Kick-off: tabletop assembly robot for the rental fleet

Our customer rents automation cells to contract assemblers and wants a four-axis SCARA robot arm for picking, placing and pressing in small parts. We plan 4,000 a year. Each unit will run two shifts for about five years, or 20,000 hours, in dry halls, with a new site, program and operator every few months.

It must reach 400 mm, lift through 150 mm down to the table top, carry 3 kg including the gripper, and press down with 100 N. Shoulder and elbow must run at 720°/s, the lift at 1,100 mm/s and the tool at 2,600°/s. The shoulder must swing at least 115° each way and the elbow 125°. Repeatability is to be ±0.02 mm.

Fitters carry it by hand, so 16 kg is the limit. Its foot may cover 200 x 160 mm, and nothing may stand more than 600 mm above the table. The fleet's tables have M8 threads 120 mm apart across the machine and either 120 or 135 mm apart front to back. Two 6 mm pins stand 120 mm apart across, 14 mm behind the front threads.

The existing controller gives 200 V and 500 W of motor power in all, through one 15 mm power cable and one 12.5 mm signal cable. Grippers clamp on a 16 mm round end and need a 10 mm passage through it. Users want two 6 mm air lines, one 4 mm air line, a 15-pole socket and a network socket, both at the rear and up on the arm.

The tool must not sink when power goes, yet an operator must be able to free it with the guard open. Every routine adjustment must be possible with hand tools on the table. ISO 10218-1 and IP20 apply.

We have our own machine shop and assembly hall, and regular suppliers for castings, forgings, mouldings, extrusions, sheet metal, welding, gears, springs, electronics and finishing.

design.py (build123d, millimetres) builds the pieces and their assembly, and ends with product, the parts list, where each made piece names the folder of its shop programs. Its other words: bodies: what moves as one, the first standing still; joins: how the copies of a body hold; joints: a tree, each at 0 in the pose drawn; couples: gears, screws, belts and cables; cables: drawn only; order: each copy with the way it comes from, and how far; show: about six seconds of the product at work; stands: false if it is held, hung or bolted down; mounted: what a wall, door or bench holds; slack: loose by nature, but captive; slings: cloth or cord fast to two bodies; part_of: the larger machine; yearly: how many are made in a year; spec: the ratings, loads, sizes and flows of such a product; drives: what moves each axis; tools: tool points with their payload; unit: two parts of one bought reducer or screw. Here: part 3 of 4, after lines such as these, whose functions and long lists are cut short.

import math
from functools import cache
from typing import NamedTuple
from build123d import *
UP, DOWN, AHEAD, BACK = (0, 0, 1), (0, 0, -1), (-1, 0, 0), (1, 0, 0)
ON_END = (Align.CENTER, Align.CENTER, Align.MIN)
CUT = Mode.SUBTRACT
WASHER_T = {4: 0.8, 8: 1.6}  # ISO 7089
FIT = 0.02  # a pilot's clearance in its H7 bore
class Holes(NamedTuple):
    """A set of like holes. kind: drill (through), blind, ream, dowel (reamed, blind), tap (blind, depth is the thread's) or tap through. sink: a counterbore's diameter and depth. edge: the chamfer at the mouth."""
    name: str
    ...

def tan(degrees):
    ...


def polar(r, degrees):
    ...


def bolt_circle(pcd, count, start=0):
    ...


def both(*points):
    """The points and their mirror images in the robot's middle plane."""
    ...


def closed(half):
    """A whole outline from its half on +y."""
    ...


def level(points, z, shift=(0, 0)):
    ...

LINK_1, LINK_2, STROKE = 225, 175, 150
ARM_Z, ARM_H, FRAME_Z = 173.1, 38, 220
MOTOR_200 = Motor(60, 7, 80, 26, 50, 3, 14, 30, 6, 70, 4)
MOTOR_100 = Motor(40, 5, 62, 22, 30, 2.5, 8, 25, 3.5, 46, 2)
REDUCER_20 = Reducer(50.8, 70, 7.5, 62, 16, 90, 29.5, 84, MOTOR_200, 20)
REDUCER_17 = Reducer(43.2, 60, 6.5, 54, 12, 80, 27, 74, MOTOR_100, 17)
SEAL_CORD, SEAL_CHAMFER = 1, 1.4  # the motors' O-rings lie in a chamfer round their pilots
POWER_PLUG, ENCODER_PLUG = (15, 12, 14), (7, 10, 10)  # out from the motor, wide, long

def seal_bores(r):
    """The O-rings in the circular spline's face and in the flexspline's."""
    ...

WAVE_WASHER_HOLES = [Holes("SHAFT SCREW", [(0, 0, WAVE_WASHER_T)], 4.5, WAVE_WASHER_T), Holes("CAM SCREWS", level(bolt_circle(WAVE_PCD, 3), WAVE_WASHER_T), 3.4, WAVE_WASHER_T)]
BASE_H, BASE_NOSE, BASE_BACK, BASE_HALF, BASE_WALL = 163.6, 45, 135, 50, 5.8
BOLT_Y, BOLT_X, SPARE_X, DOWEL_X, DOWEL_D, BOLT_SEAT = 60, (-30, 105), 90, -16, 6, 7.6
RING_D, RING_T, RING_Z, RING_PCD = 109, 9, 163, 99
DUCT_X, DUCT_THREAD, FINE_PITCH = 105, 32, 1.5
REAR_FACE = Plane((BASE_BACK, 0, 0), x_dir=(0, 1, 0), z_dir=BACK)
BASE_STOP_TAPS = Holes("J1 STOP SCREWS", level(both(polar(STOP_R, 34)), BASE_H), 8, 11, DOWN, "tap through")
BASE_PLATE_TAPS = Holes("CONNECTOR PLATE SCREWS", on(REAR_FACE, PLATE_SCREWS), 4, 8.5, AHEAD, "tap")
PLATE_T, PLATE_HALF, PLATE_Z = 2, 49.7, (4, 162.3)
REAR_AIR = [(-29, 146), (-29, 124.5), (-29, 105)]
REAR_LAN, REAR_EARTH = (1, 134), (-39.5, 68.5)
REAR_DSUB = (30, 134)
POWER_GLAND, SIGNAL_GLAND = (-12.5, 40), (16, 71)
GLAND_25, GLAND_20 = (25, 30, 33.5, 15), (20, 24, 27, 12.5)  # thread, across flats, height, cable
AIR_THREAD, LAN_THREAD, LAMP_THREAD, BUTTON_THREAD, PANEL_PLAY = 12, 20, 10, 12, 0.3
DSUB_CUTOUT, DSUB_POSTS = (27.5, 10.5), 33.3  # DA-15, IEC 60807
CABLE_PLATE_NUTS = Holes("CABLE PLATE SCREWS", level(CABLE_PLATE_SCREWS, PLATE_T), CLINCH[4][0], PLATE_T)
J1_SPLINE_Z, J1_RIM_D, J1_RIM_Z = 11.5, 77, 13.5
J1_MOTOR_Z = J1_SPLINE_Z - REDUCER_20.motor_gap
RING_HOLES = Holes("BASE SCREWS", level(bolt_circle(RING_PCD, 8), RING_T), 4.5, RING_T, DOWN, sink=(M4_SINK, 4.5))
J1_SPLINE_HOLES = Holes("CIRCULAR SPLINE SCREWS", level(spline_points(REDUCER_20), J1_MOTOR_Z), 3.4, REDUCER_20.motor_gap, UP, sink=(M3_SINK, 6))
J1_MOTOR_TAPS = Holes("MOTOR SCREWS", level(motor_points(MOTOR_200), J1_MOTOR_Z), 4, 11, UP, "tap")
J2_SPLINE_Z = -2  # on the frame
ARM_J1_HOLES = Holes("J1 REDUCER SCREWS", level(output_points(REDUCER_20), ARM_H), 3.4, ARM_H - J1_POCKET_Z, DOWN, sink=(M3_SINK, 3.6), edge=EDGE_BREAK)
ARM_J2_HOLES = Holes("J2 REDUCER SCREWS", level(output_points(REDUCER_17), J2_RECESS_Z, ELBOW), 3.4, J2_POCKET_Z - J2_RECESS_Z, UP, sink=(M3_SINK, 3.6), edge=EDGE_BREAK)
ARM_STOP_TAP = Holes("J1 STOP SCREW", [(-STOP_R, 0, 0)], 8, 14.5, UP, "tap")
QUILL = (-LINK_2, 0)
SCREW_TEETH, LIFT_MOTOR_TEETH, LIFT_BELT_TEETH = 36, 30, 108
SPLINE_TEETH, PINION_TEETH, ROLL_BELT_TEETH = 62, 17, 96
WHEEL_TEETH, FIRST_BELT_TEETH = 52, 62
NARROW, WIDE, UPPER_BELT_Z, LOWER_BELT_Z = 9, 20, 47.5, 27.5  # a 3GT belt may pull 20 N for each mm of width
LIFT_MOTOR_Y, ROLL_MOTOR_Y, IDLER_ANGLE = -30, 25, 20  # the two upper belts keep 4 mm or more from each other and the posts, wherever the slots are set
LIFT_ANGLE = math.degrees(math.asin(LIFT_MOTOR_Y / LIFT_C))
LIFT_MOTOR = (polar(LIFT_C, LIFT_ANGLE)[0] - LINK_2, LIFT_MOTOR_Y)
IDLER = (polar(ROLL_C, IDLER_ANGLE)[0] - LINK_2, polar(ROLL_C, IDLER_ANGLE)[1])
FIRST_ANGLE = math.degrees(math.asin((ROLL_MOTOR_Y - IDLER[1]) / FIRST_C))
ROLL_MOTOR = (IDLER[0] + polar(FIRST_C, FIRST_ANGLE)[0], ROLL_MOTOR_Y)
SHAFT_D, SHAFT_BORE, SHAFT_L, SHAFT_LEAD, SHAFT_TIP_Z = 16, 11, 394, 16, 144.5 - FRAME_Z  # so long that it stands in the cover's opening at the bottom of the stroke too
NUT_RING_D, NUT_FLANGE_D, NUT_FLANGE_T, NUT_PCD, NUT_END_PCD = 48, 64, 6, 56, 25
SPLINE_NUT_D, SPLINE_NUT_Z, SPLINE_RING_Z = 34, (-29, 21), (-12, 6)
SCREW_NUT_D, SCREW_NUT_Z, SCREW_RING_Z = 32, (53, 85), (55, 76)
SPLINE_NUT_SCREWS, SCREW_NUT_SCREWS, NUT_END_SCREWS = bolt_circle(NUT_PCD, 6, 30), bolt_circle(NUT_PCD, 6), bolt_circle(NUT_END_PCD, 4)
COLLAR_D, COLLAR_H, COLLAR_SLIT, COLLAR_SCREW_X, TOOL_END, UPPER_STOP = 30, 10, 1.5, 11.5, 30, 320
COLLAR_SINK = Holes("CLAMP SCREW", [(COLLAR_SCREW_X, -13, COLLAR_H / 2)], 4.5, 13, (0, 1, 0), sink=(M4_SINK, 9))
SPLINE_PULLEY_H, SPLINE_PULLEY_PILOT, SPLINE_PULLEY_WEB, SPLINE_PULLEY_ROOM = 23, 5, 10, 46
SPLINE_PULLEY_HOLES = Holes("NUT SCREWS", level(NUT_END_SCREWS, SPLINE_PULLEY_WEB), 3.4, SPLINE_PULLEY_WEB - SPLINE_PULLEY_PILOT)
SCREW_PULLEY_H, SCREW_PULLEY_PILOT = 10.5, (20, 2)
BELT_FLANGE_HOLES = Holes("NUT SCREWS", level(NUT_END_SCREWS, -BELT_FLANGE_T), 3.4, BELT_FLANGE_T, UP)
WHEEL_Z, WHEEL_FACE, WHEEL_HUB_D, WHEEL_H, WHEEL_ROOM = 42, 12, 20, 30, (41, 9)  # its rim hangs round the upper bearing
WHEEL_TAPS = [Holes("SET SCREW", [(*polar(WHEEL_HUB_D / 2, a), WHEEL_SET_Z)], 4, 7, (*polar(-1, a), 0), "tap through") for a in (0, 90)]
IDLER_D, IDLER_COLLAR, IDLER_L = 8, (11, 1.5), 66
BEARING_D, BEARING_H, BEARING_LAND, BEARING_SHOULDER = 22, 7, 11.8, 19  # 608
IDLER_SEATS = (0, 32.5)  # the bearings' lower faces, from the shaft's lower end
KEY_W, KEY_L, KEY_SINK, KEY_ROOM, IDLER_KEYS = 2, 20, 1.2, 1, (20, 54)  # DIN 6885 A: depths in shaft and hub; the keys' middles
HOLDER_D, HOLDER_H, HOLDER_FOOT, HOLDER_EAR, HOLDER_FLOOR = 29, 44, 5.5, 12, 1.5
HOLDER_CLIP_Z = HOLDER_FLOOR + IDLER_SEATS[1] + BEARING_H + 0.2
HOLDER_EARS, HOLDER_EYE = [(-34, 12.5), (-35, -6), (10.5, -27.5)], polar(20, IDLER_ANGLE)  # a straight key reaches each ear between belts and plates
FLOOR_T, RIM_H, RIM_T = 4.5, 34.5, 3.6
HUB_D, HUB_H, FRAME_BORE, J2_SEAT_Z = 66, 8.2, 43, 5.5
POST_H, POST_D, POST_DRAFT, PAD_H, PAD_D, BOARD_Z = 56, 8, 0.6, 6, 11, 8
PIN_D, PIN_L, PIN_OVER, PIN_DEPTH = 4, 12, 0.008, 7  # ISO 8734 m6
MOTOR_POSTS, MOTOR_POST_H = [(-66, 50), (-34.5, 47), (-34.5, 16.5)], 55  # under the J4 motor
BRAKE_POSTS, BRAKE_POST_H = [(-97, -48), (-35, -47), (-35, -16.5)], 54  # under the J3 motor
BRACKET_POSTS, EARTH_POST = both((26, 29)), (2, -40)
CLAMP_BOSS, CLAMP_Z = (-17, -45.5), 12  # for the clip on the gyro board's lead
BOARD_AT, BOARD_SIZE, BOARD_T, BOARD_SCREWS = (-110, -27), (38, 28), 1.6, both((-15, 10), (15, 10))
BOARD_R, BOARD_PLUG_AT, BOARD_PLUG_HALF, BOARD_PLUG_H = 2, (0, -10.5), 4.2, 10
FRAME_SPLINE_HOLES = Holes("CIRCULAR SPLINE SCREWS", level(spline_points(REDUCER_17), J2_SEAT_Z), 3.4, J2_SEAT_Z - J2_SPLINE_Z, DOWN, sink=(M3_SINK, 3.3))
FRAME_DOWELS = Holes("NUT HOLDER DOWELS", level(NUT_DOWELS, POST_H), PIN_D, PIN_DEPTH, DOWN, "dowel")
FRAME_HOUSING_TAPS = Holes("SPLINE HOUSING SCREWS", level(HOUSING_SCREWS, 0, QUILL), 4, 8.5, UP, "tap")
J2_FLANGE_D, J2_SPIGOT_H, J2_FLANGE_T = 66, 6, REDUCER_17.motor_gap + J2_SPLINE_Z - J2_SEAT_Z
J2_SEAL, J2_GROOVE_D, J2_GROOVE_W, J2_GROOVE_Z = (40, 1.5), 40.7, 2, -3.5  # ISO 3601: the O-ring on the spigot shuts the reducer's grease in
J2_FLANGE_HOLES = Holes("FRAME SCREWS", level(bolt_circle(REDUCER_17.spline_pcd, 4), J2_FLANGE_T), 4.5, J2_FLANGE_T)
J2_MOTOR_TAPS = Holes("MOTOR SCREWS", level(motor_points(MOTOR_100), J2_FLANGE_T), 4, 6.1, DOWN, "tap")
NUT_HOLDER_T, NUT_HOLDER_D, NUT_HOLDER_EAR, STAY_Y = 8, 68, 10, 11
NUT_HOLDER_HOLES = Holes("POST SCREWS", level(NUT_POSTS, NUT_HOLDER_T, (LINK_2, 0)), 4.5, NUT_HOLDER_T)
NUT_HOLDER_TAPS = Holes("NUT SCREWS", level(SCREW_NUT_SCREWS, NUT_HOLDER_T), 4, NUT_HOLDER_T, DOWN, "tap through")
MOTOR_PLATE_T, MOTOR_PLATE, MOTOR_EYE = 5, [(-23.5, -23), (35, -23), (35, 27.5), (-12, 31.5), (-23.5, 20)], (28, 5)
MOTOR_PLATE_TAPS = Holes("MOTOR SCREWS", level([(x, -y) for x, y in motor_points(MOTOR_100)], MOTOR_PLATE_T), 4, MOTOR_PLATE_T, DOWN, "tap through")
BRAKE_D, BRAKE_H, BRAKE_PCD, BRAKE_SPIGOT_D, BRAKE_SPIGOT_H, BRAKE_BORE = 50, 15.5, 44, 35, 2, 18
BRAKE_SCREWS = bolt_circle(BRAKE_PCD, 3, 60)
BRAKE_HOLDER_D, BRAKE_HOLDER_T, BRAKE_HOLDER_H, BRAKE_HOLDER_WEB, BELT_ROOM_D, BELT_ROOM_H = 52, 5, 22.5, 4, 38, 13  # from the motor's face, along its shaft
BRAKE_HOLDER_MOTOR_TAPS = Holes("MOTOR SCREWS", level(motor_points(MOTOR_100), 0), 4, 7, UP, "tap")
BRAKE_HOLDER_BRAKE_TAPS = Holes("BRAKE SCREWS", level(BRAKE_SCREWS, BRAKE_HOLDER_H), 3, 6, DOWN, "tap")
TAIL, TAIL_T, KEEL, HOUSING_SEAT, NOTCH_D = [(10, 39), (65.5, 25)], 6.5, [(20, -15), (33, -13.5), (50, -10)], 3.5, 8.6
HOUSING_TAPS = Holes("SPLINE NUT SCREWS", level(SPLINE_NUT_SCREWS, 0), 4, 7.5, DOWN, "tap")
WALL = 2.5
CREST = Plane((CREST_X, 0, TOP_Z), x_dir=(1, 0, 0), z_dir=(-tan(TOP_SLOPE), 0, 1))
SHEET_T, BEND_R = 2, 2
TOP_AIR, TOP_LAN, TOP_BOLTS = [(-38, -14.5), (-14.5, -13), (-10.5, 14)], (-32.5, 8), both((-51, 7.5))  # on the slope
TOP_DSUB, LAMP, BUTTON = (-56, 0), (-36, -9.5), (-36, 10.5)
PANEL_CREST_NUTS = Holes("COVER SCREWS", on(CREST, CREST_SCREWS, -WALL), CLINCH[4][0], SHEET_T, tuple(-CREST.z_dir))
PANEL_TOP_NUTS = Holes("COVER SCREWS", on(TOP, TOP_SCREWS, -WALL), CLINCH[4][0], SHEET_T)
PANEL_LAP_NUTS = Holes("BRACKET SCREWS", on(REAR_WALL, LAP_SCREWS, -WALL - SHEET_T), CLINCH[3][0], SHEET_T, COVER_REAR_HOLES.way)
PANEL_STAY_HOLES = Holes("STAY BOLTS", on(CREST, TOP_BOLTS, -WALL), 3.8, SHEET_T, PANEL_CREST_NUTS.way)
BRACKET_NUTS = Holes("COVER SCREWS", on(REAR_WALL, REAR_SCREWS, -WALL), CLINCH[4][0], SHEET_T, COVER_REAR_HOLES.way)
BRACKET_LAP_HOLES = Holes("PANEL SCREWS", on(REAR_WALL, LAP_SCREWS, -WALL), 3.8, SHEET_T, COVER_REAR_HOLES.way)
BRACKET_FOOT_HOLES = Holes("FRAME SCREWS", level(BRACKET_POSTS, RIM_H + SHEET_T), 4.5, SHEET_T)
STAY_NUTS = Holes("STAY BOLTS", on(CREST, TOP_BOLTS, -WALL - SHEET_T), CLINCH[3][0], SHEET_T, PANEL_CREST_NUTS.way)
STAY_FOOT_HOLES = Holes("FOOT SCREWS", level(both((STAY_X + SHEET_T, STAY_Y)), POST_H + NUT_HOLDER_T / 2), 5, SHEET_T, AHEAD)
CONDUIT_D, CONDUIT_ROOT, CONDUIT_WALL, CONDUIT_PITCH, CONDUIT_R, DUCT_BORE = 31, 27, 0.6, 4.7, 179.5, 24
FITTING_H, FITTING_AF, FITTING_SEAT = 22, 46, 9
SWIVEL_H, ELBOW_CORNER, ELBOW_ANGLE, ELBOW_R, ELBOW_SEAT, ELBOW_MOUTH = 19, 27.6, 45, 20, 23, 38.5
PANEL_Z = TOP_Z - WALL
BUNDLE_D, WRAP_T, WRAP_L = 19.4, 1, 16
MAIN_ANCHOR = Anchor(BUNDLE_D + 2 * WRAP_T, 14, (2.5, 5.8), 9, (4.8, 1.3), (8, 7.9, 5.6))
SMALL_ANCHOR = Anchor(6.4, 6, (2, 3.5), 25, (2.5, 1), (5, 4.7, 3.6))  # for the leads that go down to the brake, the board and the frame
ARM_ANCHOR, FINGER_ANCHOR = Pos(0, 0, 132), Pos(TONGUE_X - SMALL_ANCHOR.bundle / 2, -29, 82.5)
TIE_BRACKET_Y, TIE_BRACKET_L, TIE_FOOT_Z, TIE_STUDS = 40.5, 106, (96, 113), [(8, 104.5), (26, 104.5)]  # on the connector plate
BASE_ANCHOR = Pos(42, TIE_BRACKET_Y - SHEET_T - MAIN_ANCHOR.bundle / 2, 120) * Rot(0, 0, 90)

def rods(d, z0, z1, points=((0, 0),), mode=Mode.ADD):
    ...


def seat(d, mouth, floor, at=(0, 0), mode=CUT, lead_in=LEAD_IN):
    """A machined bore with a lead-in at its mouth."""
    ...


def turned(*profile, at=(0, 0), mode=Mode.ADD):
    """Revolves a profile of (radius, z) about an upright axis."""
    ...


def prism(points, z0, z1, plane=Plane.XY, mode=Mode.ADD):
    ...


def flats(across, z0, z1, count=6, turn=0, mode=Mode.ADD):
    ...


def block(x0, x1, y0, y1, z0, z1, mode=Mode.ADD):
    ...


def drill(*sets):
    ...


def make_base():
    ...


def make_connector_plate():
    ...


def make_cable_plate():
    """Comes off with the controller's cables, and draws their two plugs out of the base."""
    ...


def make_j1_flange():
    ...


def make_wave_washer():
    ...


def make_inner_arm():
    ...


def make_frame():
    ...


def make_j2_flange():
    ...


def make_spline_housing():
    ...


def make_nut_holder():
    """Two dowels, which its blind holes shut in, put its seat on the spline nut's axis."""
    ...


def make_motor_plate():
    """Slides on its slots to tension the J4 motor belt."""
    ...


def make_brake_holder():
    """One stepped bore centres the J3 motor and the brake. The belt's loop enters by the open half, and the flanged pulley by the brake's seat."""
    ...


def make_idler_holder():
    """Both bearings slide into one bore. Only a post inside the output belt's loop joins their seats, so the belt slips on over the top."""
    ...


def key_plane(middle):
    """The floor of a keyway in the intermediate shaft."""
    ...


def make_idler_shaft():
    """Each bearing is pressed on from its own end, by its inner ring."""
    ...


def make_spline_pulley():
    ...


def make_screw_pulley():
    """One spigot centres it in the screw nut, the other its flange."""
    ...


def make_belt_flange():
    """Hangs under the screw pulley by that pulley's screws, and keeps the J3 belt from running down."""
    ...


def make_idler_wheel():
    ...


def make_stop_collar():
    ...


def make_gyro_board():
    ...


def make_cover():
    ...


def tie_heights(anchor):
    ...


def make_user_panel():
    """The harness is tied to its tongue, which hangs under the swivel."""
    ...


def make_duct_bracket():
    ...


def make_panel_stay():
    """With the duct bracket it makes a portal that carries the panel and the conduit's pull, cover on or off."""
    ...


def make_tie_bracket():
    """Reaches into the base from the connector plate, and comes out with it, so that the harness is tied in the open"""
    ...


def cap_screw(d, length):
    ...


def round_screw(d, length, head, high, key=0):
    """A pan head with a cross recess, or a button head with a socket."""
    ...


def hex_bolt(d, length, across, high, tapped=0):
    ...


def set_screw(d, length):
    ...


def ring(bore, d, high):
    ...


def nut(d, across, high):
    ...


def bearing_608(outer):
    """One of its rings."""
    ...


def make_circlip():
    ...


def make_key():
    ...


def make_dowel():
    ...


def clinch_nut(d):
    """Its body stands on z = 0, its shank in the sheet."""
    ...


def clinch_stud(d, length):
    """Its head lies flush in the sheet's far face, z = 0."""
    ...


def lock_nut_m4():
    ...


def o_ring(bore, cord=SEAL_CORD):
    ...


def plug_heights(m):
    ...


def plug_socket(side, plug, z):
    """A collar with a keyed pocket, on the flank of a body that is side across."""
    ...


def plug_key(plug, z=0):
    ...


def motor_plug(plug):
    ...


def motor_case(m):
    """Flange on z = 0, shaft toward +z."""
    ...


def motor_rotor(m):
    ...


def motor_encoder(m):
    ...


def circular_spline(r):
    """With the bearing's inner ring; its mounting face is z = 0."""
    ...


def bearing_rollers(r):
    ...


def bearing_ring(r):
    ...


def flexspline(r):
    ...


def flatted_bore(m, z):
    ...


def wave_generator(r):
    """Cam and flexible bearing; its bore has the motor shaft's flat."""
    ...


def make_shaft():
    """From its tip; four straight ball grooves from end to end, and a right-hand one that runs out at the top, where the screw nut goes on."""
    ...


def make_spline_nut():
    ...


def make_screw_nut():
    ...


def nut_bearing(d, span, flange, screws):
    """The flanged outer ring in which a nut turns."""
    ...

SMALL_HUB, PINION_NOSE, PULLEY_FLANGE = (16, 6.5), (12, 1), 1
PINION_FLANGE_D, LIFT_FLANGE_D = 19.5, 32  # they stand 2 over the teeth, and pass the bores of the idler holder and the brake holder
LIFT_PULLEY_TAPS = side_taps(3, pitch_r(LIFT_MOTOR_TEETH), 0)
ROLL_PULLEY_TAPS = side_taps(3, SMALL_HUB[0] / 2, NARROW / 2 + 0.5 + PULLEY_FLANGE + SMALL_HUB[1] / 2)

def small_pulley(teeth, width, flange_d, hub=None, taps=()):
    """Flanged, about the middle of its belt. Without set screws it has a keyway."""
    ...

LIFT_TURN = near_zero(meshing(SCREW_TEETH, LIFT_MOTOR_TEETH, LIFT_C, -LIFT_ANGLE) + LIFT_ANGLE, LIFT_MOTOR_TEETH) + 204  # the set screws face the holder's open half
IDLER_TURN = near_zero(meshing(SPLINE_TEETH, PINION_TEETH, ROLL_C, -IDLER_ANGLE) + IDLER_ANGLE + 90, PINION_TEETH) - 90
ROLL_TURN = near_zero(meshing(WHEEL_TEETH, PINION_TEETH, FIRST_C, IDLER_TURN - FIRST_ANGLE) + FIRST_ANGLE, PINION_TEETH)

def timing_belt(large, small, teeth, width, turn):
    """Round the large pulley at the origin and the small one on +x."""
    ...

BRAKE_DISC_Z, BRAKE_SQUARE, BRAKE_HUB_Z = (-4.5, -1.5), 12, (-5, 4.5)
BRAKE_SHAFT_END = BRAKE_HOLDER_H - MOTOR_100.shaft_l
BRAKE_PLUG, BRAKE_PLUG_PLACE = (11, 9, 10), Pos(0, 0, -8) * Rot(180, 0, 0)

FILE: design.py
def make_brake_body():
    """Hangs from z = 0: spigot, pressure plate, sprung armature and coil, and the socket for its plug."""
    spigot, out = (BRAKE_SPIGOT_D - FIT) / 2, BRAKE_D / 2
    with BuildPart(mode=Mode.PRIVATE) as socket:
        plug_socket(BRAKE_D, BRAKE_PLUG, 0)
    with BuildPart(mode=Mode.PRIVATE) as pocket:
        prism(plug_key(BRAKE_PLUG), out - 1, BRAKE_D, Plane.YZ)
    with BuildPart() as body:
        turned((0, -BRAKE_H), (out - 0.6, -BRAKE_H), (out, 0.6 - BRAKE_H), (out, 0), (spigot, 0), (spigot, BRAKE_SPIGOT_H - 0.3), (spigot - 0.3, BRAKE_SPIGOT_H), (0, BRAKE_SPIGOT_H))
        add(socket.part.moved(BRAKE_PLUG_PLACE))
        add(pocket.part.moved(BRAKE_PLUG_PLACE), mode=CUT)
        rods(BRAKE_BORE, -BRAKE_H, BRAKE_SPIGOT_H, mode=CUT)
        rods(32, BRAKE_DISC_Z[0] - 0.05, BRAKE_DISC_Z[1] + 0.05, mode=CUT)
        rods(3.4, -BRAKE_H, 0, BRAKE_SCREWS, CUT)
    return body.part


def make_brake_disc():
    with BuildPart() as disc:
        rods(31, *BRAKE_DISC_Z)
        flats(BRAKE_SQUARE, *BRAKE_DISC_Z, count=4, turn=45, mode=CUT)
    return disc.part


def make_brake_hub():
    """Its bore has the motor shaft's flat, and a screw draws its floor on the shaft's end."""
    with BuildPart() as hub:
        flats(BRAKE_SQUARE, *BRAKE_HUB_Z, count=4, turn=45)
        extrude(flatted_bore(MOTOR_100, BRAKE_SHAFT_END), BRAKE_H, dir=UP, mode=CUT)
        rods(4.5, *BRAKE_HUB_Z, mode=CUT)
    return hub.part


# Panel parts: z = 0 is the panel's outer face
AIR_TOP, AIR_STRAIGHT, AIR_ELBOW = 10.5, 18, (32, 14)
LAN_BACK, DSUB_BACK, LAMP_BACK = 22, 14, 15
LAN_BODY_D, LAN_FLANGE_H = 18, 2.6
RJ45 = closed([(-4.5, 5.9), (2.4, 5.9), (2.4, 3.1), (4.6, 3.1), (4.6, 2), (5.8, 2)])  # IEC 60603-7
PANEL_PLUG = (8, 9, 7)  # behind lamp and button: long, wide, deep


@cache
def air_fitting(tube, elbow):
    with BuildPart() as fitting:
        rods(AIR_THREAD, -SHEET_T, AIR_TOP)
        flats(14, -SHEET_T - 4, -SHEET_T)
        rods(11, -AIR_ELBOW[0] - 5.6 if elbow else -AIR_STRAIGHT, -SHEET_T - 4)
        if elbow:
            leg = Plane((0, 0, -AIR_ELBOW[0]), z_dir=BACK)
            add(Solid.make_cylinder(5, AIR_ELBOW[1], leg))
            add(Solid.make_cylinder(tube / 2 + 0.05, AIR_ELBOW[1], leg), mode=CUT)
        rods(tube + 0.6, -AIR_ELBOW[0] - 3.5, AIR_TOP, mode=CUT)
        rods(8, AIR_TOP - 4, AIR_TOP, mode=CUT)
        rods(9.6, AIR_TOP - 4, AIR_TOP - 2.5, mode=CUT)
    return fitting.part


@cache
def air_collar(tube):
    with BuildPart() as collar:
        turned(*[(r, AIR_TOP + z) for r, z in ((tube / 2 + 0.1, -4), (4.8, -4), (4.8, -2.5), (4, -2.5), (4, 1), (5, 1), (5, 2), (4.5, 2.6), (tube / 2 + 0.1, 2.6))])
    return collar.part


@cache
def make_lan_socket():
    with BuildPart() as socket:
        turned((0, -LAN_BACK), (LAN_BODY_D / 2, -LAN_BACK), (LAN_BODY_D / 2, -10), (LAN_THREAD / 2, -10), (LAN_THREAD / 2, 0), (13.5, 0), (13.5, LAN_FLANGE_H - 1), (12.5, LAN_FLANGE_H), (0, LAN_FLANGE_H))
        prism(RJ45, -12, LAN_FLANGE_H, mode=CUT)
    return socket.part


def make_dust_cap():
    with BuildPart() as cap:
        with BuildSketch(Plane.XY.offset(LAN_FLANGE_H)):
            RectangleRounded(15, 15, 1)
        extrude(amount=1)
        prism(RJ45, -6, LAN_FLANGE_H)
    return cap.part


DSUB_TAPS = Holes("", level(bolt_circle(DSUB_POSTS, 2), -SHEET_T), 3, 5, DOWN, "tap through")
DSUB_INSERT_FLANGE = (-12.5, 12.5, -4.5, 4.5, -6, -3)
dsub_shape = lambda less: [(-13.2 + less, 4.7 - less), (-11.8 + less, less - 4.7), (11.8 - less, less - 4.7), (13.2 - less, 4.7 - less)]


@cache
def make_dsub_shell():
    with BuildPart() as shell:
        block(-19.6, 19.6, -6.2, 6.2, -SHEET_T - 5, -SHEET_T)
        with BuildSketch(Plane.XY.offset(-DSUB_BACK)) as outline:
            Polygon(*dsub_shape(0), align=None)
            fillet(outline.vertices(), 2.5)
        extrude(amount=DSUB_BACK + 3.5)
        prism(dsub_shape(1.6), -3, 4, mode=CUT)
        block(*DSUB_INSERT_FLANGE, CUT)
        drill(DSUB_TAPS)
    return shell.part


@cache
def make_dsub_insert():
    with BuildPart() as insert:
        prism(dsub_shape(1.6), -3, 3.5)
        block(*DSUB_INSERT_FLANGE)
        rods(1.1, 0, 3.5, [(2.74 * (k - (n - 1) / 2), y) for n, y in ((8, 1.42), (7, -1.42)) for k in range(n)], CUT)
    return insert.part


def make_lamp():
    with BuildPart() as lamp:
        with BuildSketch(Plane.XZ):
            with BuildLine():
                Polyline((0, 9), (0, -LAMP_BACK), (LAMP_THREAD / 2, -LAMP_BACK), (LAMP_THREAD / 2, 0), (7, 0), (7, 2.5), (6.3, 2.5), (6.3, 4))
                EllipticalCenterArc((0, 4), 6.3, 5, start_angle=0, arc_size=90)
            make_face()
        revolve(axis=Axis.Z)
        prism(plug_key(PANEL_PLUG), -LAMP_BACK, 3 - LAMP_BACK, mode=CUT)
    return lamp.part


@cache
def make_panel_plug():
    """Keyed, in the back of the lamp or the button"""
    long, wide, deep = PANEL_PLUG
    with BuildPart() as plug:
        block(-wide / 2, wide / 2, -deep / 2, deep / 2, -LAMP_BACK - long, -LAMP_BACK)
        prism(plug_key(PANEL_PLUG), -LAMP_BACK, 3 - LAMP_BACK)
    return plug.part


def make_button_body():
    with BuildPart() as body:
        turned((0, -LAMP_BACK), (BUTTON_THREAD / 2, -LAMP_BACK), (BUTTON_THREAD / 2, 0), (7, 0), (7, 3.5), (4, 3.5), (4, 0), (0, 0))
        prism(plug_key(PANEL_PLUG), -LAMP_BACK, 3 - LAMP_BACK, mode=CUT)
    return body.part


def make_button_cap():
    with BuildPart() as cap:
        turned((0, 0), (4, 0), (4, 4.5), (6, 4.5), (6, 6.5), (5.3, 7.2), (0, 7.2))
    return cap.part


GLAND_BACK = 9


def cable_gland(thread, across, high, cable):
    r = across / 2
    with BuildPart() as gland:
        flats(across, 0, 6, turn=30)
        flats(across, 9, high - 8, turn=30)
        with BuildSketch(Plane.XZ) as body:
            Polygon((0, -GLAND_BACK - SHEET_T), (thread / 2, -GLAND_BACK - SHEET_T), (thread / 2, 1), (r - 1, 1), (r - 1, 10), (r - 0.2, 10), (r - 0.2, high), (0, high), align=None)
            fillet(body.vertices().group_by(Axis.Y)[-1].sort_by(Axis.X)[-1], 5.5)
        revolve(axis=Axis.Z)
        rods(cable, -high, high, mode=CUT)
    return gland.part


INLET_BACK = GLAND_BACK + SHEET_T + 10
HARNESS_BACK = INLET_BACK + 8


def cable_end(thread, across, high, cable):
    """A controller cable from its gland's mouth inward, with the keyed socket that the robot's leads plug into"""
    with BuildPart() as end:
        rods(cable, -GLAND_BACK - SHEET_T, high - 2)
        rods(thread - 1.5, -INLET_BACK, -GLAND_BACK - SHEET_T)
        block(-1.2, 1.2, thread / 2 - 2, thread, -INLET_BACK, 4 - INLET_BACK, CUT)
    return end.part


def harness_plug(thread):
    """Takes the robot's leads, and latches over a controller cable's socket"""
    with BuildPart() as plug:
        rods(thread + 1.5, -HARNESS_BACK, 4 - INLET_BACK)
        seat(thread - 1.5, 4 - INLET_BACK, -INLET_BACK)
        block(-1.2, 1.2, thread / 2 - 2, thread / 2, -INLET_BACK, 3 - INLET_BACK)
    return plug.part


def make_board_plug():
    with BuildPart() as plug:
        block(-5, 5, -1.7, 2.8, 0, 6)
        block(-BOARD_PLUG_HALF, BOARD_PLUG_HALF, -1.2, 2.3, 6, BOARD_PLUG_H)
        block(-2, 2, 2.3, 2.8, 2, 6, CUT)
    return plug.part


TAG_T, TAG_END = 0.8, (15, 0, 2.4)


@cache
def make_earth_tag():
    with BuildPart() as tag:
        rods(8, 0, TAG_T)
        block(0, 9, -1.8, 1.8, 0, TAG_T)
        add(Solid.make_cylinder(2.2, 8, Plane(TAG_END, z_dir=AHEAD)))
        rods(4.3, 0, TAG_T, mode=CUT)
    return tag.part


DUCT_BACK = 10
ELBOW_AXIS = Plane((0, 0, ELBOW_CORNER), x_dir=(0, 1, 0), z_dir=(tan(ELBOW_ANGLE), 0, 1))
ELBOW_BEND = ELBOW_R * tan(ELBOW_ANGLE / 2)


sleeve_outside = lambda play: [(r + play, z) for r, z in ((17, 2 - play), (17, 5 - play), (18.5, 5 - play), (18.5, 8 + play), (17, 8 + play), (17, FITTING_H))]


def make_fitting_sleeve():
    """Clips on the conduit and turns with it in the fitting"""
    with BuildPart() as sleeve:
        turned((DUCT_BORE / 2, 2), *sleeve_outside(0), (DUCT_BORE / 2, FITTING_H))
        seat(CONDUIT_D, FITTING_H, FITTING_SEAT)
    return sleeve.part


def make_base_fitting():
    with BuildPart() as fitting:
        flats(FITTING_AF - 1.5, 0, 12, 8)
        flats(FITTING_AF, 12, FITTING_H, 8)
        turned((0, 0), (30, 0), (30, FITTING_H - 11), (FITTING_AF / 2 - 2.5, FITTING_H), (0, FITTING_H), mode=Mode.INTERSECT)
        rods(DUCT_THREAD, -DUCT_BACK, 0)
        turned((0, -DUCT_BACK), (DUCT_BORE / 2, -DUCT_BACK), (DUCT_BORE / 2, 1.9), *sleeve_outside(0.1), (0, FITTING_H), mode=CUT)
    return fitting.part


swivel_spigot = lambda play: [(14.5 + play, 7 - play), (14.5 + play, 10 - play), (16 + play, 10 - play), (16 + play, 13 + play), (14.5 + play, 13 + play), (14.5 + play, SWIVEL_H + 0.1)]


def make_swivel_base():
    with BuildPart() as base:
        flats(44, 0, 5, 8, 22.5)
        turned((0, -DUCT_BACK), (DUCT_THREAD / 2, -DUCT_BACK), (DUCT_THREAD / 2, 1), (21.5, 1), (21.5, 12), (21, 12.5), (21.5, 13), (21.5, 16.5), (19.5, 17), (19.5, SWIVEL_H), (0, SWIVEL_H))
        turned((0, -DUCT_BACK), (DUCT_BORE / 2, -DUCT_BACK), (DUCT_BORE / 2, 6.9), *swivel_spigot(0.1), (0, SWIVEL_H + 0.1), mode=CUT)
    return base.part


def make_swivel_elbow():
    bend, low = Axis((ELBOW_R, 0, ELBOW_CORNER - ELBOW_BEND), (0, 1, 0)), ELBOW_CORNER - ELBOW_BEND
    with BuildPart(mode=Mode.PRIVATE) as cap:
        turned((DUCT_BORE / 2, ELBOW_BEND), (16, ELBOW_BEND), (16, 11.5), (20.5, 11.5), (23, 13), (24, 15.5), (23, 17.5), (23, 33), (19, ELBOW_MOUTH), (CONDUIT_D / 2, ELBOW_MOUTH),
               (CONDUIT_D / 2, ELBOW_SEAT), (DUCT_BORE / 2, ELBOW_SEAT))
        with PolarLocations(22.9, 16):  # grip ribs
            with Locations((0, 0, 19)):
                Box(2.6, 4.2, 13.5, align=ON_END)
    with BuildPart() as elbow:
        turned((DUCT_BORE / 2, 7), *swivel_spigot(0), (16, SWIVEL_H + 0.1), (16, low), (DUCT_BORE / 2, low))
        revolve(Face(Wire.make_circle(16, Plane.XY.offset(low)), [Wire.make_circle(DUCT_BORE / 2, Plane.XY.offset(low))]), bend, ELBOW_ANGLE)
        web = Face(Wire.make_polygon(level([(-17.5, -15), (-7, -15), (-7, -13), (-14, -6), (-14, 6), (-7, 13), (-7, 15), (-17.5, 15)], low))).rotate(bend, 7)
        revolve(web, bend, ELBOW_ANGLE - 11)  # spanner faces, cored out from both sides
        pockets = [Face(Wire.make_polygon(level([(-16.3, side * 16), (-16.3, side * 9), (-14, side * 9), (-8.2, side * 14.4), (-8.2, side * 16)], low))).rotate(bend, 9.5) for side in (1, -1)]
        revolve(pockets, bend, ELBOW_ANGLE - 16, mode=CUT)
        add(cap.part.moved(ELBOW_AXIS.location))
    return elbow.part


DUCT_START = Vector(DUCT_X, 0, BASE_H + FITTING_SEAT)
DUCT_END = ELBOW_AXIS.from_local_coords((0, 0, ELBOW_SEAT)) + Vector(-LINK_1, 0, FRAME_Z + PANEL_Z)
ARCH = 180 - ELBOW_ANGLE
DUCT_TAIL = (DUCT_X - CONDUIT_R + polar(CONDUIT_R, ARCH)[0] - DUCT_END.X) / ELBOW_AXIS.z_dir.X
DUCT_RISE = DUCT_END.Z + DUCT_TAIL * ELBOW_AXIS.z_dir.Z - polar(CONDUIT_R, ARCH)[1] - DUCT_START.Z
DUCT_L = DUCT_RISE + math.radians(ARCH) * CONDUIT_R + DUCT_TAIL


def duct_line(s):
    """Point and direction of the conduit's middle line, s from the base: straight up, one arch, straight into the elbow."""
    turn = min(max(s - DUCT_RISE, 0) / CONDUIT_R, math.radians(ARCH))
    ahead = Vector(-math.sin(turn), 0, math.cos(turn))
    return Vector(CONDUIT_R * (math.cos(turn) - 1), 0, min(s, DUCT_RISE) + CONDUIT_R * math.sin(turn)) + ahead * max(s - DUCT_L + DUCT_TAIL, 0), ahead


def duct_circle(d, s):
    centre, ahead = duct_line(s)
    return Wire.make_circle(d / 2, Plane(centre, x_dir=(0, 1, 0), z_dir=ahead))


def make_conduit():
    count = round(DUCT_L / CONDUIT_PITCH)
    pitch = DUCT_L / (count + 0.5)
    waves = [((k + part) * pitch, d) for k in range(count + 1) for part, d in ((0, CONDUIT_D), (0.5, CONDUIT_D), (0.75, CONDUIT_ROOT))][:-1]
    outer, inner = ([duct_circle(d - less, s) for s, d in waves] for less in (0, 2 * CONDUIT_WALL))
    skins = [face for circles in (outer, inner) for face in Shell.make_loft(circles, ruled=True).faces()]
    with BuildPart() as conduit:
        add(Solid(Shell([*skins, Face(outer[0], [inner[0]]), Face(outer[-1], [inner[-1]])])).fix())
    return conduit.part


LEADS = {"air 6": (6, "#2b5fd9 plastic"), "air 4": (4, "white plastic"), "user": (5, "grey rubber"), "network": (4.5, "#3f8fbf rubber"), "power": (4.5, "#e07818 rubber"),
         "encoder": (3.5, "#2f7d4a rubber"), "gyro": (3, "grey rubber"), "24 V": (2.5, "#b02a22 rubber"), "earth": (2.5, "#9bc21e rubber")}
BUNDLE = [("air 6", 4.6, 4.8), ("air 6", 6.6, -1), ("air 4", -3.2, 6.9), ("user", -2.7, -3.9), ("network", 1.2, -0.9), ("24 V", -8.4, -0.6), ("24 V", -8.1, 2.1), ("power", 0.8, -7.3),
          ("power", -4.5, 0.8), ("encoder", -7.1, -3.4), ("encoder", -6.3, 4.6), ("power", -0.6, 3.4), ("encoder", 0.7, 7.8), ("24 V", 4.4, -7.1), ("gyro", 3.1, -4.3), ("earth", 6.4, -5.4)]


@cache
def cable_tie(anchor):
    """Drawn tight round the bundle and the land between two slots, with its tail cut off."""
    (wide, thick), r = anchor.strap, anchor.bundle / 2
    back = (r + SHEET_T, anchor.land / 2)
    touch = polar(r, math.degrees(math.atan2(back[1], back[0]) + math.acos(r / math.hypot(*back))))
    with BuildSketch() as inside:
        Circle(r)
        Polygon(*closed([back, touch]), align=None)
        Rectangle(r, r, align=Align.MAX)
    with BuildPart() as tie:
        with BuildSketch():
            offset(inside.sketch, thick)
            add(inside.sketch, mode=CUT)
        extrude(amount=wide / 2, both=True)
        with BuildSketch(Plane.XZ.offset(r)):
            with Locations((-r - thick / 2, 0)):
                RectangleRounded(*anchor.head[:2], thick)
        extrude(amount=anchor.head[2])
    return tie.part


P_CLIP_D, P_CLIP_W, P_CLIP_T, P_CLIP_SCREW_X, P_CLIP_END, P_CLIP_LEGS = 3, 10, 1.2, 9.5, 14.5, 2.6


def make_p_clip():
    """The lead runs along y."""
    r = P_CLIP_D / 2 + P_CLIP_T
    with BuildPart() as clip:
        with BuildSketch(Plane.XZ):
            Rectangle(P_CLIP_END, P_CLIP_LEGS, align=Align.MIN)
            with Locations((0, r)):
                Circle(r)
                Circle(P_CLIP_D / 2, mode=CUT)
            with Locations((0, P_CLIP_T)):
                Rectangle(P_CLIP_END, P_CLIP_LEGS - 2 * P_CLIP_T, align=Align.MIN, mode=CUT)
        extrude(amount=P_CLIP_W / 2, both=True)
        fillet(clip.edges().filter_by(Axis.Z).group_by(Axis.X)[-1], 0.4 * P_CLIP_W)
        rods(4.4, 0, P_CLIP_LEGS, [(P_CLIP_SCREW_X, 0)], CUT)
    return clip.part


# ================================================================ Places

FLIP = Rot(180, 0, 0)
ARM, FRAME = Pos(0, 0, ARM_Z), Pos(-LINK_1, 0, FRAME_Z)
NOSE = FRAME * Pos(*QUILL)
RING = Pos(0, 0, RING_Z)
J1_UNIT, J2_UNIT = RING * Pos(0, 0, J1_SPLINE_Z), FRAME * Pos(0, 0, J2_SPLINE_Z) * FLIP
J2_FLANGE, NUT_HOLDER = FRAME * Pos(0, 0, J2_SEAT_Z), NOSE * Pos(0, 0, POST_H)
J1_MOTOR, J2_ROTOR = RING * Pos(0, 0, J1_MOTOR_Z), J2_FLANGE * Pos(0, 0, J2_FLANGE_T) * FLIP
J2_MOTOR = J2_ROTOR * Rot(0, 0, -90)
J3_MOTOR_Z, J4_MOTOR_Z = BRAKE_POST_H + BRAKE_HOLDER_T, MOTOR_POST_H + MOTOR_PLATE_T
J3_MOTOR, J4_MOTOR = FRAME * Pos(*LIFT_MOTOR, J3_MOTOR_Z) * FLIP, FRAME * Pos(*ROLL_MOTOR, J4_MOTOR_Z) * FLIP
J3_ROTOR, J4_ROTOR = J3_MOTOR * Rot(0, 0, -LIFT_TURN), J4_MOTOR * Rot(0, 0, -ROLL_TURN)
ROLL_PLATE = FRAME * Pos(*ROLL_MOTOR, MOTOR_POST_H)
ON_PILOT = Pos(0, 0, 0.4 * SEAL_CORD)
J3_PULLEY, J4_PULLEY = J3_ROTOR * Pos(0, 0, J3_MOTOR_Z - UPPER_BELT_Z), J4_ROTOR * Pos(0, 0, J4_MOTOR_Z - UPPER_BELT_Z)
J1_WASHER, J2_WASHER = J1_MOTOR * Pos(0, 0, MOTOR_200.shaft_l), J2_ROTOR * Pos(0, 0, MOTOR_100.shaft_l)
BRAKE = J3_MOTOR * Pos(0, 0, BRAKE_HOLDER_H) * FLIP
BRAKE_ROTOR, BRAKE_SOCKET = BRAKE * Rot(0, 0, LIFT_TURN), BRAKE * BRAKE_PLUG_PLACE * Pos(BRAKE_D / 2, 0, 0)
HOLDER = FRAME * Pos(*IDLER, PAD_H)
IDLER_AXIS = FRAME * Pos(*IDLER) * Rot(0, 0, IDLER_TURN)
IDLER_SHAFT = IDLER_AXIS * Pos(0, 0, PAD_H + HOLDER_FLOOR)
BEARINGS = [IDLER_SHAFT * Pos(0, 0, z) for z in IDLER_SEATS]
WHEEL_SPACER_H = WHEEL_Z + WHEEL_ROOM[1] - PAD_H - HOLDER_FLOOR - IDLER_SEATS[1] - BEARING_H
PINION, WHEEL = IDLER_AXIS * Pos(0, 0, LOWER_BELT_Z), IDLER_AXIS * Pos(0, 0, WHEEL_Z)
SPLINE_PULLEY, SCREW_PULLEY = NOSE * Pos(0, 0, SPLINE_NUT_Z[1] - SPLINE_PULLEY_PILOT), NOSE * Pos(0, 0, SCREW_NUT_Z[0] - SCREW_PULLEY_H)
SHAFT = NOSE * Pos(0, 0, SHAFT_TIP_Z)
COLLARS = [SHAFT * Pos(0, 0, z) for z in (TOOL_END, UPPER_STOP)]
BOARD = FRAME * Pos(*BOARD_AT, BOARD_Z)
BOARD_PLUG = BOARD * Pos(*BOARD_PLUG_AT, BOARD_T)
PLATE = REAR_FACE.location
on_plate = lambda at, turn=0: PLATE * Pos(*at, PLATE_T) * Rot(0, 0, turn)
CABLE_PLATE = on_plate((0, 0))
POWER_INLET, SIGNAL_INLET = (CABLE_PLATE * Pos(*at, PLATE_T) for at in (POWER_GLAND, SIGNAL_GLAND))
on_slope = lambda at, turn=0: FRAME * CREST.location * Pos(*at, -WALL) * Rot(0, 0, turn)
on_panel = lambda at, turn=0: FRAME * Pos(*at, PANEL_Z) * Rot(0, 0, turn)
behind = lambda thick: Pos(0, 0, -SHEET_T - thick)
REAR_FITTINGS = [on_plate(at, 30) for at in REAR_AIR]
TOP_FITTINGS = [on_slope(at, turn) for at, turn in zip(TOP_AIR, (35, 0, 0))]
BLUE, WHITE = REAR_FITTINGS[::2] + TOP_FITTINGS[::2], [REAR_FITTINGS[1], TOP_FITTINGS[1]]
LANS, DSUBS = [on_plate(REAR_LAN, 90), on_slope(TOP_LAN)], [on_plate(REAR_DSUB, 90), on_panel(TOP_DSUB, 90)]
SWIVEL, DUCT_FOOT = on_panel((0, 0)), Pos(DUCT_X, 0, BASE_H)
ANCHORS, FINGER = [BASE_ANCHOR, FRAME * ARM_ANCHOR], FRAME * FINGER_ANCHOR
LEAD_CLIP = FRAME * Pos(*CLAMP_BOSS, CLAMP_Z) * Rot(0, 0, -90) * Pos(-P_CLIP_SCREW_X, 0, 0)
TAGS = [PLATE * Pos(*REAR_EARTH) * FLIP * Rot(0, 0, 90), FRAME * Pos(*EARTH_POST, RIM_H) * Rot(0, 0, 180)]
COVER_NUTS = [PANEL_CREST_NUTS, PANEL_TOP_NUTS, BRACKET_NUTS]
SMALL_MOTORS = [J2_MOTOR, J3_MOTOR, J4_MOTOR]
FOOT_BOLTS = [Pos(*p) for p in level(both(*[(x, BOLT_Y) for x in BOLT_X]), BOLT_SEAT)]
SLOT_WASHERS = [FRAME * Pos(*p) for p in level(BRAKE_POSTS, J3_MOTOR_Z) + level(MOTOR_POSTS, J4_MOTOR_Z) + level(HOLDER_EARS, PAD_H + HOLDER_FOOT, IDLER)]


def heads(place, holes, lift=0):
    """Where the screws of a set of holes stand; lift is what lies under their heads."""
    return [place * Plane(Vector(p) + Vector(holes.way) * (holes.sink[1] - lift), z_dir=-Vector(holes.way)).location for p in holes.at]


def set_heads(place, taps, length, first=MOTOR_100.flat):
    """Two set screws: one on the shaft's flat or key, one a quarter turn on."""
    return [heads(place, holes, r + length - math.hypot(*holes.at[0][:2]))[0] for holes, r in zip(taps, (first, IDLER_D / 2))]


def plug_place(motor, m, which):
    return motor * Pos(m.side / 2, 0, plug_heights(m)[which])


def seal_places(unit, r):
    return unit * Pos(0, 0, 0.4), unit * Pos(0, 0, r.h - 0.4)


if __name__ == "__main__":
    pan, stop = round_screw(4, 8, 8, 3.1), cap_screw(8, 10)
    assembly = Compound(children=[
        Location() * make_base(),  # Base-1
        *[p * ring(8.4, 16, WASHER_T[8]) for p in FOOT_BOLTS],  # Foot washer
        *[p * Pos(0, 0, WASHER_T[8]) * cap_screw(8, BOLT_SEAT + WASHER_T[8]) for p in FOOT_BOLTS],  # Foot bolt
        *[p * stop for p in heads(Location(), BASE_STOP_TAPS) + heads(ARM, ARM_STOP_TAP)],  # Stop screw
        PLATE * make_connector_plate(),  # Connector plate-1
        *[p * pan for p in heads(Location(), BASE_PLATE_TAPS, PLATE_T)],  # Plate screw
        CABLE_PLATE * make_cable_plate(),  # Cable plate-1
        *[p * pan for p in heads(PLATE, CABLE_PLATE_NUTS, PLATE_T)],  # Cable plate screw
        POWER_INLET * cable_gland(*GLAND_25),  # Power gland-1
        POWER_INLET * behind(3.5) * nut(GLAND_25[0], GLAND_25[1], 3.5),  # Power gland nut-1
        SIGNAL_INLET * cable_gland(*GLAND_20),  # Signal gland-1
        POWER_INLET * cable_end(*GLAND_25),  # Power cable end-1
        SIGNAL_INLET * cable_end(*GLAND_20),  # Signal cable end-1
        POWER_INLET * harness_plug(GLAND_25[0]),  # Power harness plug-1
        SIGNAL_INLET * harness_plug(GLAND_20[0]),  # Signal harness plug-1
        *[p * behind(3) * Rot(0, 0, 30) * nut(LAN_THREAD, 24, 3) for p in [SIGNAL_INLET, *LANS]],  # Lock nut M20
        *[p * air_fitting(6, False) for p in BLUE[:2]],  # Air union 6
        WHITE[0] * air_fitting(4, False),  # Air union 4-1
        *[p * air_fitting(6, True) for p in BLUE[2:]],  # Air elbow 6
        WHITE[1] * air_fitting(4, True),  # Air elbow 4-1
        *[p * air_collar(6) for p in BLUE[:2]],  # Union collar 6
        WHITE[0] * air_collar(4),  # Union collar 4-1
        *[p * air_collar(6) for p in BLUE[2:]],  # Elbow collar 6
        WHITE[1] * air_collar(4),  # Elbow collar 4-1
        *[p * nut(AIR_THREAD, 14, 3.5) for p in REAR_FITTINGS + TOP_FITTINGS],  # Air fitting nut
        LANS[0] * make_lan_socket(),  # Rear network socket-1
        LANS[1] * make_lan_socket(),  # Network socket-1
        LANS[1] * make_dust_cap(),  # Dust cap-1
        *[p * make_dsub_shell() for p in DSUBS],  # D-sub shell
        *[p * make_dsub_insert() for p in DSUBS],  # D-sub insert
        *[q * hex_bolt(3, 6, 4.8, 4, 2.2) for p in DSUBS for q in heads(p, DSUB_TAPS, SHEET_T)],  # Jack post
        *[p * make_earth_tag() for p in TAGS],  # Earth tag
        on_plate(REAR_EARTH) * round_screw(4, 10, 8, 3.1),  # Earth stud-1
        TAGS[1] * Pos(0, 0, TAG_T) * pan,  # Earth screw-1
        TAGS[0] * Pos(0, 0, TAG_T) * lock_nut_m4(),  # Earth nut-1
        DUCT_FOOT * make_base_fitting(),  # Conduit fitting-1
        DUCT_FOOT * make_fitting_sleeve(),  # Fitting sleeve-1
        Pos(DUCT_START) * make_conduit(),  # Conduit-1
        *[on_plate(p) * FLIP * clinch_stud(4, 10) for p in TIE_STUDS],  # Bracket stud
        PLATE * make_tie_bracket(),  # Tie bracket-1
        *[PLATE * Pos(*p, -SHEET_T) * FLIP * lock_nut_m4() for p in TIE_STUDS],  # Bracket nut
        *[p * Pos(0, 0, -WRAP_L / 2) * ring(BUNDLE_D, MAIN_ANCHOR.bundle, WRAP_L) for p in ANCHORS],  # Harness wrap
        *[p * Pos(0, 0, z) * cable_tie(MAIN_ANCHOR) for p in ANCHORS for z in tie_heights(MAIN_ANCHOR)],  # Harness tie
        *[FINGER * Pos(0, 0, z) * cable_tie(SMALL_ANCHOR) for z in tie_heights(SMALL_ANCHOR)],  # Lead tie
        LEAD_CLIP * make_p_clip(),  # Lead clip-1
        LEAD_CLIP * Pos(P_CLIP_SCREW_X, 0, P_CLIP_LEGS) * pan,  # Clip screw-1

        RING * make_j1_flange(),  # J1 flange-1
        *[p * cap_screw(4, 12) for p in heads(RING, RING_HOLES)],  # J1 flange screw
        J1_UNIT * circular_spline(REDUCER_20),  # J1 circular spline-1
        J1_UNIT * bearing_rollers(REDUCER_20),  # J1 crossed rollers-1
        J1_UNIT * bearing_ring(REDUCER_20),  # J1 bearing ring-1
        J1_UNIT * flexspline(REDUCER_20),  # J1 flexspline-1
        J1_UNIT * wave_generator(REDUCER_20),  # J1 wave generator-1

        seal_places(J1_UNIT, REDUCER_20)[0] * o_ring(seal_bores(REDUCER_20)[0]),  # J1 inner O-ring-1
        seal_places(J1_UNIT, REDUCER_20)[1] * o_ring(seal_bores(REDUCER_20)[1]),  # J1 outer O-ring-1
        J1_MOTOR * ON_PILOT * o_ring(MOTOR_200.pilot - 0.2),  # J1 motor O-ring-1
        *[p * cap_screw(3, 20) for p in heads(RING, J1_SPLINE_HOLES)],  # J1 spline screw
        J1_MOTOR * motor_case(MOTOR_200),  # J1 motor stator-1
        J1_MOTOR * motor_rotor(MOTOR_200),  # J1 motor rotor-1
        J1_MOTOR * motor_encoder(MOTOR_200),  # J1 encoder-1
        plug_place(J1_MOTOR, MOTOR_200, 0) * motor_plug(POWER_PLUG),  # J1 power plug-1
        plug_place(J1_MOTOR, MOTOR_200, 1) * motor_plug(ENCODER_PLUG),  # J1 encoder plug-1
        *[p * cap_screw(4, 16) for p in heads(RING, J1_MOTOR_TAPS, MOTOR_200.flange)],  # J1 motor screw
        *[p * make_wave_washer() for p in (J1_WASHER, J2_WASHER)],  # Wave generator washer
        *[q * cap_screw(4, 10) for p in (J1_WASHER, J2_WASHER) for q in heads(p, WAVE_WASHER_HOLES[0])],  # Shaft end screw
        *[q * cap_screw(3, 8) for p in (J1_WASHER, J2_WASHER) for q in heads(p, WAVE_WASHER_HOLES[1])],  # Cam screw

        ARM * make_inner_arm(),  # Inner arm-1
        *[p * cap_screw(3, 16) for p in heads(ARM, ARM_J1_HOLES) + heads(ARM, ARM_J2_HOLES)],  # Output screw
        J2_UNIT * circular_spline(REDUCER_17),  # J2 circular spline-1
        J2_UNIT * bearing_rollers(REDUCER_17),  # J2 crossed rollers-1
        J2_UNIT * bearing_ring(REDUCER_17),  # J2 bearing ring-1
        J2_UNIT * flexspline(REDUCER_17),  # J2 flexspline-1
        J2_UNIT * wave_generator(REDUCER_17),  # J2 wave generator-1
        seal_places(J2_UNIT, REDUCER_17)[0] * o_ring(seal_bores(REDUCER_17)[0]),  # J2 inner O-ring-1
        seal_places(J2_UNIT, REDUCER_17)[1] * o_ring(seal_bores(REDUCER_17)[1]),  # J2 outer O-ring-1

        FRAME * make_frame(),  # Frame-1
        *[p * cap_screw(3, 10) for p in heads(FRAME, FRAME_SPLINE_HOLES)],  # J2 spline screw
        J2_FLANGE * make_j2_flange(),  # J2 flange-1
        J2_FLANGE * Pos(0, 0, J2_GROOVE_Z) * o_ring((J2_SEAL[0] + J2_GROOVE_D) / 2, J2_SEAL[1]),  # J2 flange O-ring-1
        *[p * cap_screw(4, 16) for p in heads(J2_FLANGE, J2_FLANGE_HOLES)],  # J2 flange screw
        J2_MOTOR * ON_PILOT * o_ring(MOTOR_100.pilot - 0.2),  # J2 motor O-ring-1
        *[p * motor_case(MOTOR_100) for p in SMALL_MOTORS],  # Motor stator
        *[p * motor_rotor(MOTOR_100) for p in (J2_ROTOR, J3_ROTOR, J4_ROTOR)],  # Motor rotor
        *[p * motor_encoder(MOTOR_100) for p in SMALL_MOTORS],  # Encoder
        *[plug_place(p, MOTOR_100, 0) * motor_plug(POWER_PLUG) for p in SMALL_MOTORS],  # Power plug
        *[plug_place(p, MOTOR_100, 1) * motor_plug(ENCODER_PLUG) for p in SMALL_MOTORS],  # Encoder plug
        *[p * cap_screw(4, 10) for p in heads(J2_FLANGE, J2_MOTOR_TAPS, MOTOR_100.flange)],  # J2 motor screw
        *[p * cap_screw(4, 10) for p in heads(J3_MOTOR, BRAKE_HOLDER_MOTOR_TAPS, MOTOR_100.flange)],  # J3 motor screw
        *[p * cap_screw(4, 10) for p in heads(ROLL_PLATE, MOTOR_PLATE_TAPS, MOTOR_100.flange)],  # J4 motor screw
        ROLL_PLATE * make_motor_plate(),  # Motor plate-1
        J3_MOTOR * make_brake_holder(),  # Brake holder-1
        *[p * ring(4.3, 9, WASHER_T[4]) for p in SLOT_WASHERS],  # Slot washer
        *[p * Pos(0, 0, WASHER_T[4]) * cap_screw(4, 12) for p in SLOT_WASHERS],  # Slot screw

        NOSE * make_spline_housing(),  # Spline housing-1
        *[p * cap_screw(4, 10) for p in heads(FRAME, FRAME_HOUSING_TAPS, HOUSING_SEAT)],  # Housing screw
        NOSE * nut_bearing(SPLINE_NUT_D, SPLINE_RING_Z, 0, SPLINE_NUT_SCREWS),  # Spline nut bearing-1
        NOSE * make_spline_nut(),  # Spline nut-1
        SPLINE_PULLEY * make_spline_pulley(),  # Spline pulley-1
        *[p * cap_screw(3, 10) for p in heads(SPLINE_PULLEY, SPLINE_PULLEY_HOLES)],  # Spline pulley screw
        *[p * make_dowel() for p in heads(FRAME, FRAME_DOWELS, -PIN_DEPTH)],  # Nut holder dowel
        NUT_HOLDER * make_nut_holder(),  # Nut holder-1
        *[p * cap_screw(4, 16) for p in heads(NUT_HOLDER, NUT_HOLDER_HOLES)],  # Nut holder screw
        NOSE * nut_bearing(SCREW_NUT_D, SCREW_RING_Z, POST_H + NUT_HOLDER_T, SCREW_NUT_SCREWS),  # Screw nut bearing-1
        NOSE * make_screw_nut(),  # Screw nut-1
        *[p * cap_screw(4, 12) for p in heads(NOSE, HOUSING_TAPS, NUT_FLANGE_T) + heads(NUT_HOLDER, NUT_HOLDER_TAPS, NUT_FLANGE_T)],  # Nut flange screw
        SCREW_PULLEY * make_screw_pulley(),  # Screw pulley-1
        SCREW_PULLEY * make_belt_flange(),  # Belt flange-1
        *[p * cap_screw(3, 16) for p in heads(SCREW_PULLEY, BELT_FLANGE_HOLES)],  # Screw pulley screw
        SHAFT * make_shaft(),  # Shaft-1
        *[p * make_stop_collar() for p in COLLARS],  # Stop collar
        *[q * cap_screw(4, 10) for p in COLLARS for q in heads(p, COLLAR_SINK)],  # Collar screw

        J3_PULLEY * small_pulley(LIFT_MOTOR_TEETH, NARROW, LIFT_FLANGE_D, taps=LIFT_PULLEY_TAPS),  # J3 motor pulley-1
        *[p * set_screw(3, 8) for p in set_heads(J3_PULLEY, LIFT_PULLEY_TAPS, 8)],  # J3 pulley set screw
        NOSE * Pos(0, 0, UPPER_BELT_Z) * Rot(0, 0, LIFT_ANGLE) * timing_belt(SCREW_TEETH, LIFT_MOTOR_TEETH, LIFT_BELT_TEETH, NARROW, -LIFT_ANGLE),  # J3 belt-1
        BRAKE * make_brake_body(),  # Brake-1
        BRAKE_ROTOR * make_brake_disc(),  # Brake disc-1
        BRAKE_ROTOR * make_brake_hub(),  # Brake hub-1
        BRAKE_ROTOR * Pos(0, 0, BRAKE_HUB_Z[0]) * FLIP * cap_screw(4, 10),  # Hub screw-1
        BRAKE_SOCKET * motor_plug(BRAKE_PLUG),  # Brake plug-1
        *[p * cap_screw(3, 20) for p in heads(J3_MOTOR, BRAKE_HOLDER_BRAKE_TAPS, BRAKE_H)],  # Brake screw

        HOLDER * make_idler_holder(),  # Idler holder-1
        *[p * bearing_608(outer=True) for p in BEARINGS],  # Bearing outer ring
        *[p * bearing_608(outer=False) for p in BEARINGS],  # Bearing inner ring
        HOLDER * Pos(0, 0, HOLDER_CLIP_Z) * make_circlip(),  # Bearing circlip-1
        IDLER_SHAFT * make_idler_shaft(),  # Idler shaft-1
        *[IDLER_SHAFT * key_plane(z).location * make_key() for z in IDLER_KEYS],  # Idler key
        PINION * small_pulley(PINION_TEETH, WIDE, PINION_FLANGE_D, PINION_NOSE),  # Idler pinion-1
        BEARINGS[1] * Pos(0, 0, BEARING_H) * ring(IDLER_D + 0.1, IDLER_COLLAR[0], WHEEL_SPACER_H),  # Wheel spacer-1
        WHEEL * make_idler_wheel(),  # Idler wheel-1
        *[p * set_screw(4, 6) for p in set_heads(WHEEL, WHEEL_TAPS, 6, IDLER_D / 2 - KEY_SINK + KEY_W)],  # Wheel set screw
        J4_PULLEY * small_pulley(PINION_TEETH, NARROW, PINION_FLANGE_D, SMALL_HUB, ROLL_PULLEY_TAPS),  # J4 motor pulley-1
        *[p * set_screw(3, 4) for p in set_heads(J4_PULLEY, ROLL_PULLEY_TAPS, 4)],  # Pinion set screw
        NOSE * Pos(0, 0, LOWER_BELT_Z) * Rot(0, 0, IDLER_ANGLE) * timing_belt(SPLINE_TEETH, PINION_TEETH, ROLL_BELT_TEETH, WIDE, -IDLER_ANGLE),  # J4 output belt-1
        FRAME * Pos(*IDLER, UPPER_BELT_Z) * Rot(0, 0, FIRST_ANGLE) * timing_belt(WHEEL_TEETH, PINION_TEETH, FIRST_BELT_TEETH, NARROW, IDLER_TURN - FIRST_ANGLE),  # J4 motor belt-1

        BOARD * make_gyro_board(),  # Gyro board-1
        BOARD_PLUG * make_board_plug(),  # Board connector-1
        *[BOARD * Pos(*p, BOARD_T) * cap_screw(3, 8) for p in BOARD_SCREWS],  # Board screw
        FRAME * make_duct_bracket(),  # Duct bracket-1
        *[p * cap_screw(4, 10) for p in heads(FRAME, BRACKET_FOOT_HOLES)],  # Bracket screw
        FRAME * make_panel_stay(),  # Panel stay-1
        *[p * cap_screw(4, 8) for p in heads(FRAME, STAY_FOOT_HOLES)],  # Stay screw
        FRAME * make_user_panel(),  # User panel-1
        *[p * FLIP * clinch_nut(4) for place, holes in [*[(FRAME, h) for h in COVER_NUTS], (PLATE, CABLE_PLATE_NUTS)] for p in heads(place, holes, -SHEET_T)],  # Clinch nut M4
        *[p * FLIP * clinch_nut(3) for holes in (PANEL_LAP_NUTS, STAY_NUTS) for p in heads(FRAME, holes, -SHEET_T)],  # Clinch nut M3
        *[p * round_screw(3, 6, 5.7, 1.65, 2) for p in heads(FRAME, BRACKET_LAP_HOLES)],  # Panel screw
        *[p * hex_bolt(3, 6, 5.5, 2) for p in heads(FRAME, PANEL_STAY_HOLES)],  # Stay bolt
        on_panel(LAMP) * make_lamp(),  # Lamp-1
        on_panel(LAMP) * behind(2.5) * nut(LAMP_THREAD, 13, 2.5),  # Lamp nut-1
        on_panel(LAMP) * make_panel_plug(),  # Lamp plug-1
        on_panel(BUTTON) * make_button_body(),  # Brake button-1
        on_panel(BUTTON) * make_button_cap(),  # Button cap-1
        on_panel(BUTTON) * behind(2.5) * nut(BUTTON_THREAD, 15, 2.5),  # Button nut-1
        on_panel(BUTTON) * make_panel_plug(),  # Button plug-1
        SWIVEL * make_swivel_base(),  # Swivel base-1
        SWIVEL * make_swivel_elbow(),  # Swivel elbow-1
        SWIVEL * behind(4) * Rot(0, 0, 30) * nut(DUCT_THREAD, 36, 4),  # Swivel nut-1
        FRAME * make_cover(),  # Cover-1
        *[p * pan for holes in COVER_NUTS for p in heads(FRAME, holes, WALL)],  # Cover screw
    ])


# ================================================================ Product

def one(*names):
    return [f"{name}-1" for name in names]


def some(name, first, last=None):
    return [f"{name}-{k}" for k in range(first, (last or first) + 1)]


def made(name, material, finish):
    return {name: {"folder": name.lower().replace(" ", "_"), "material": material, "finish": finish}}
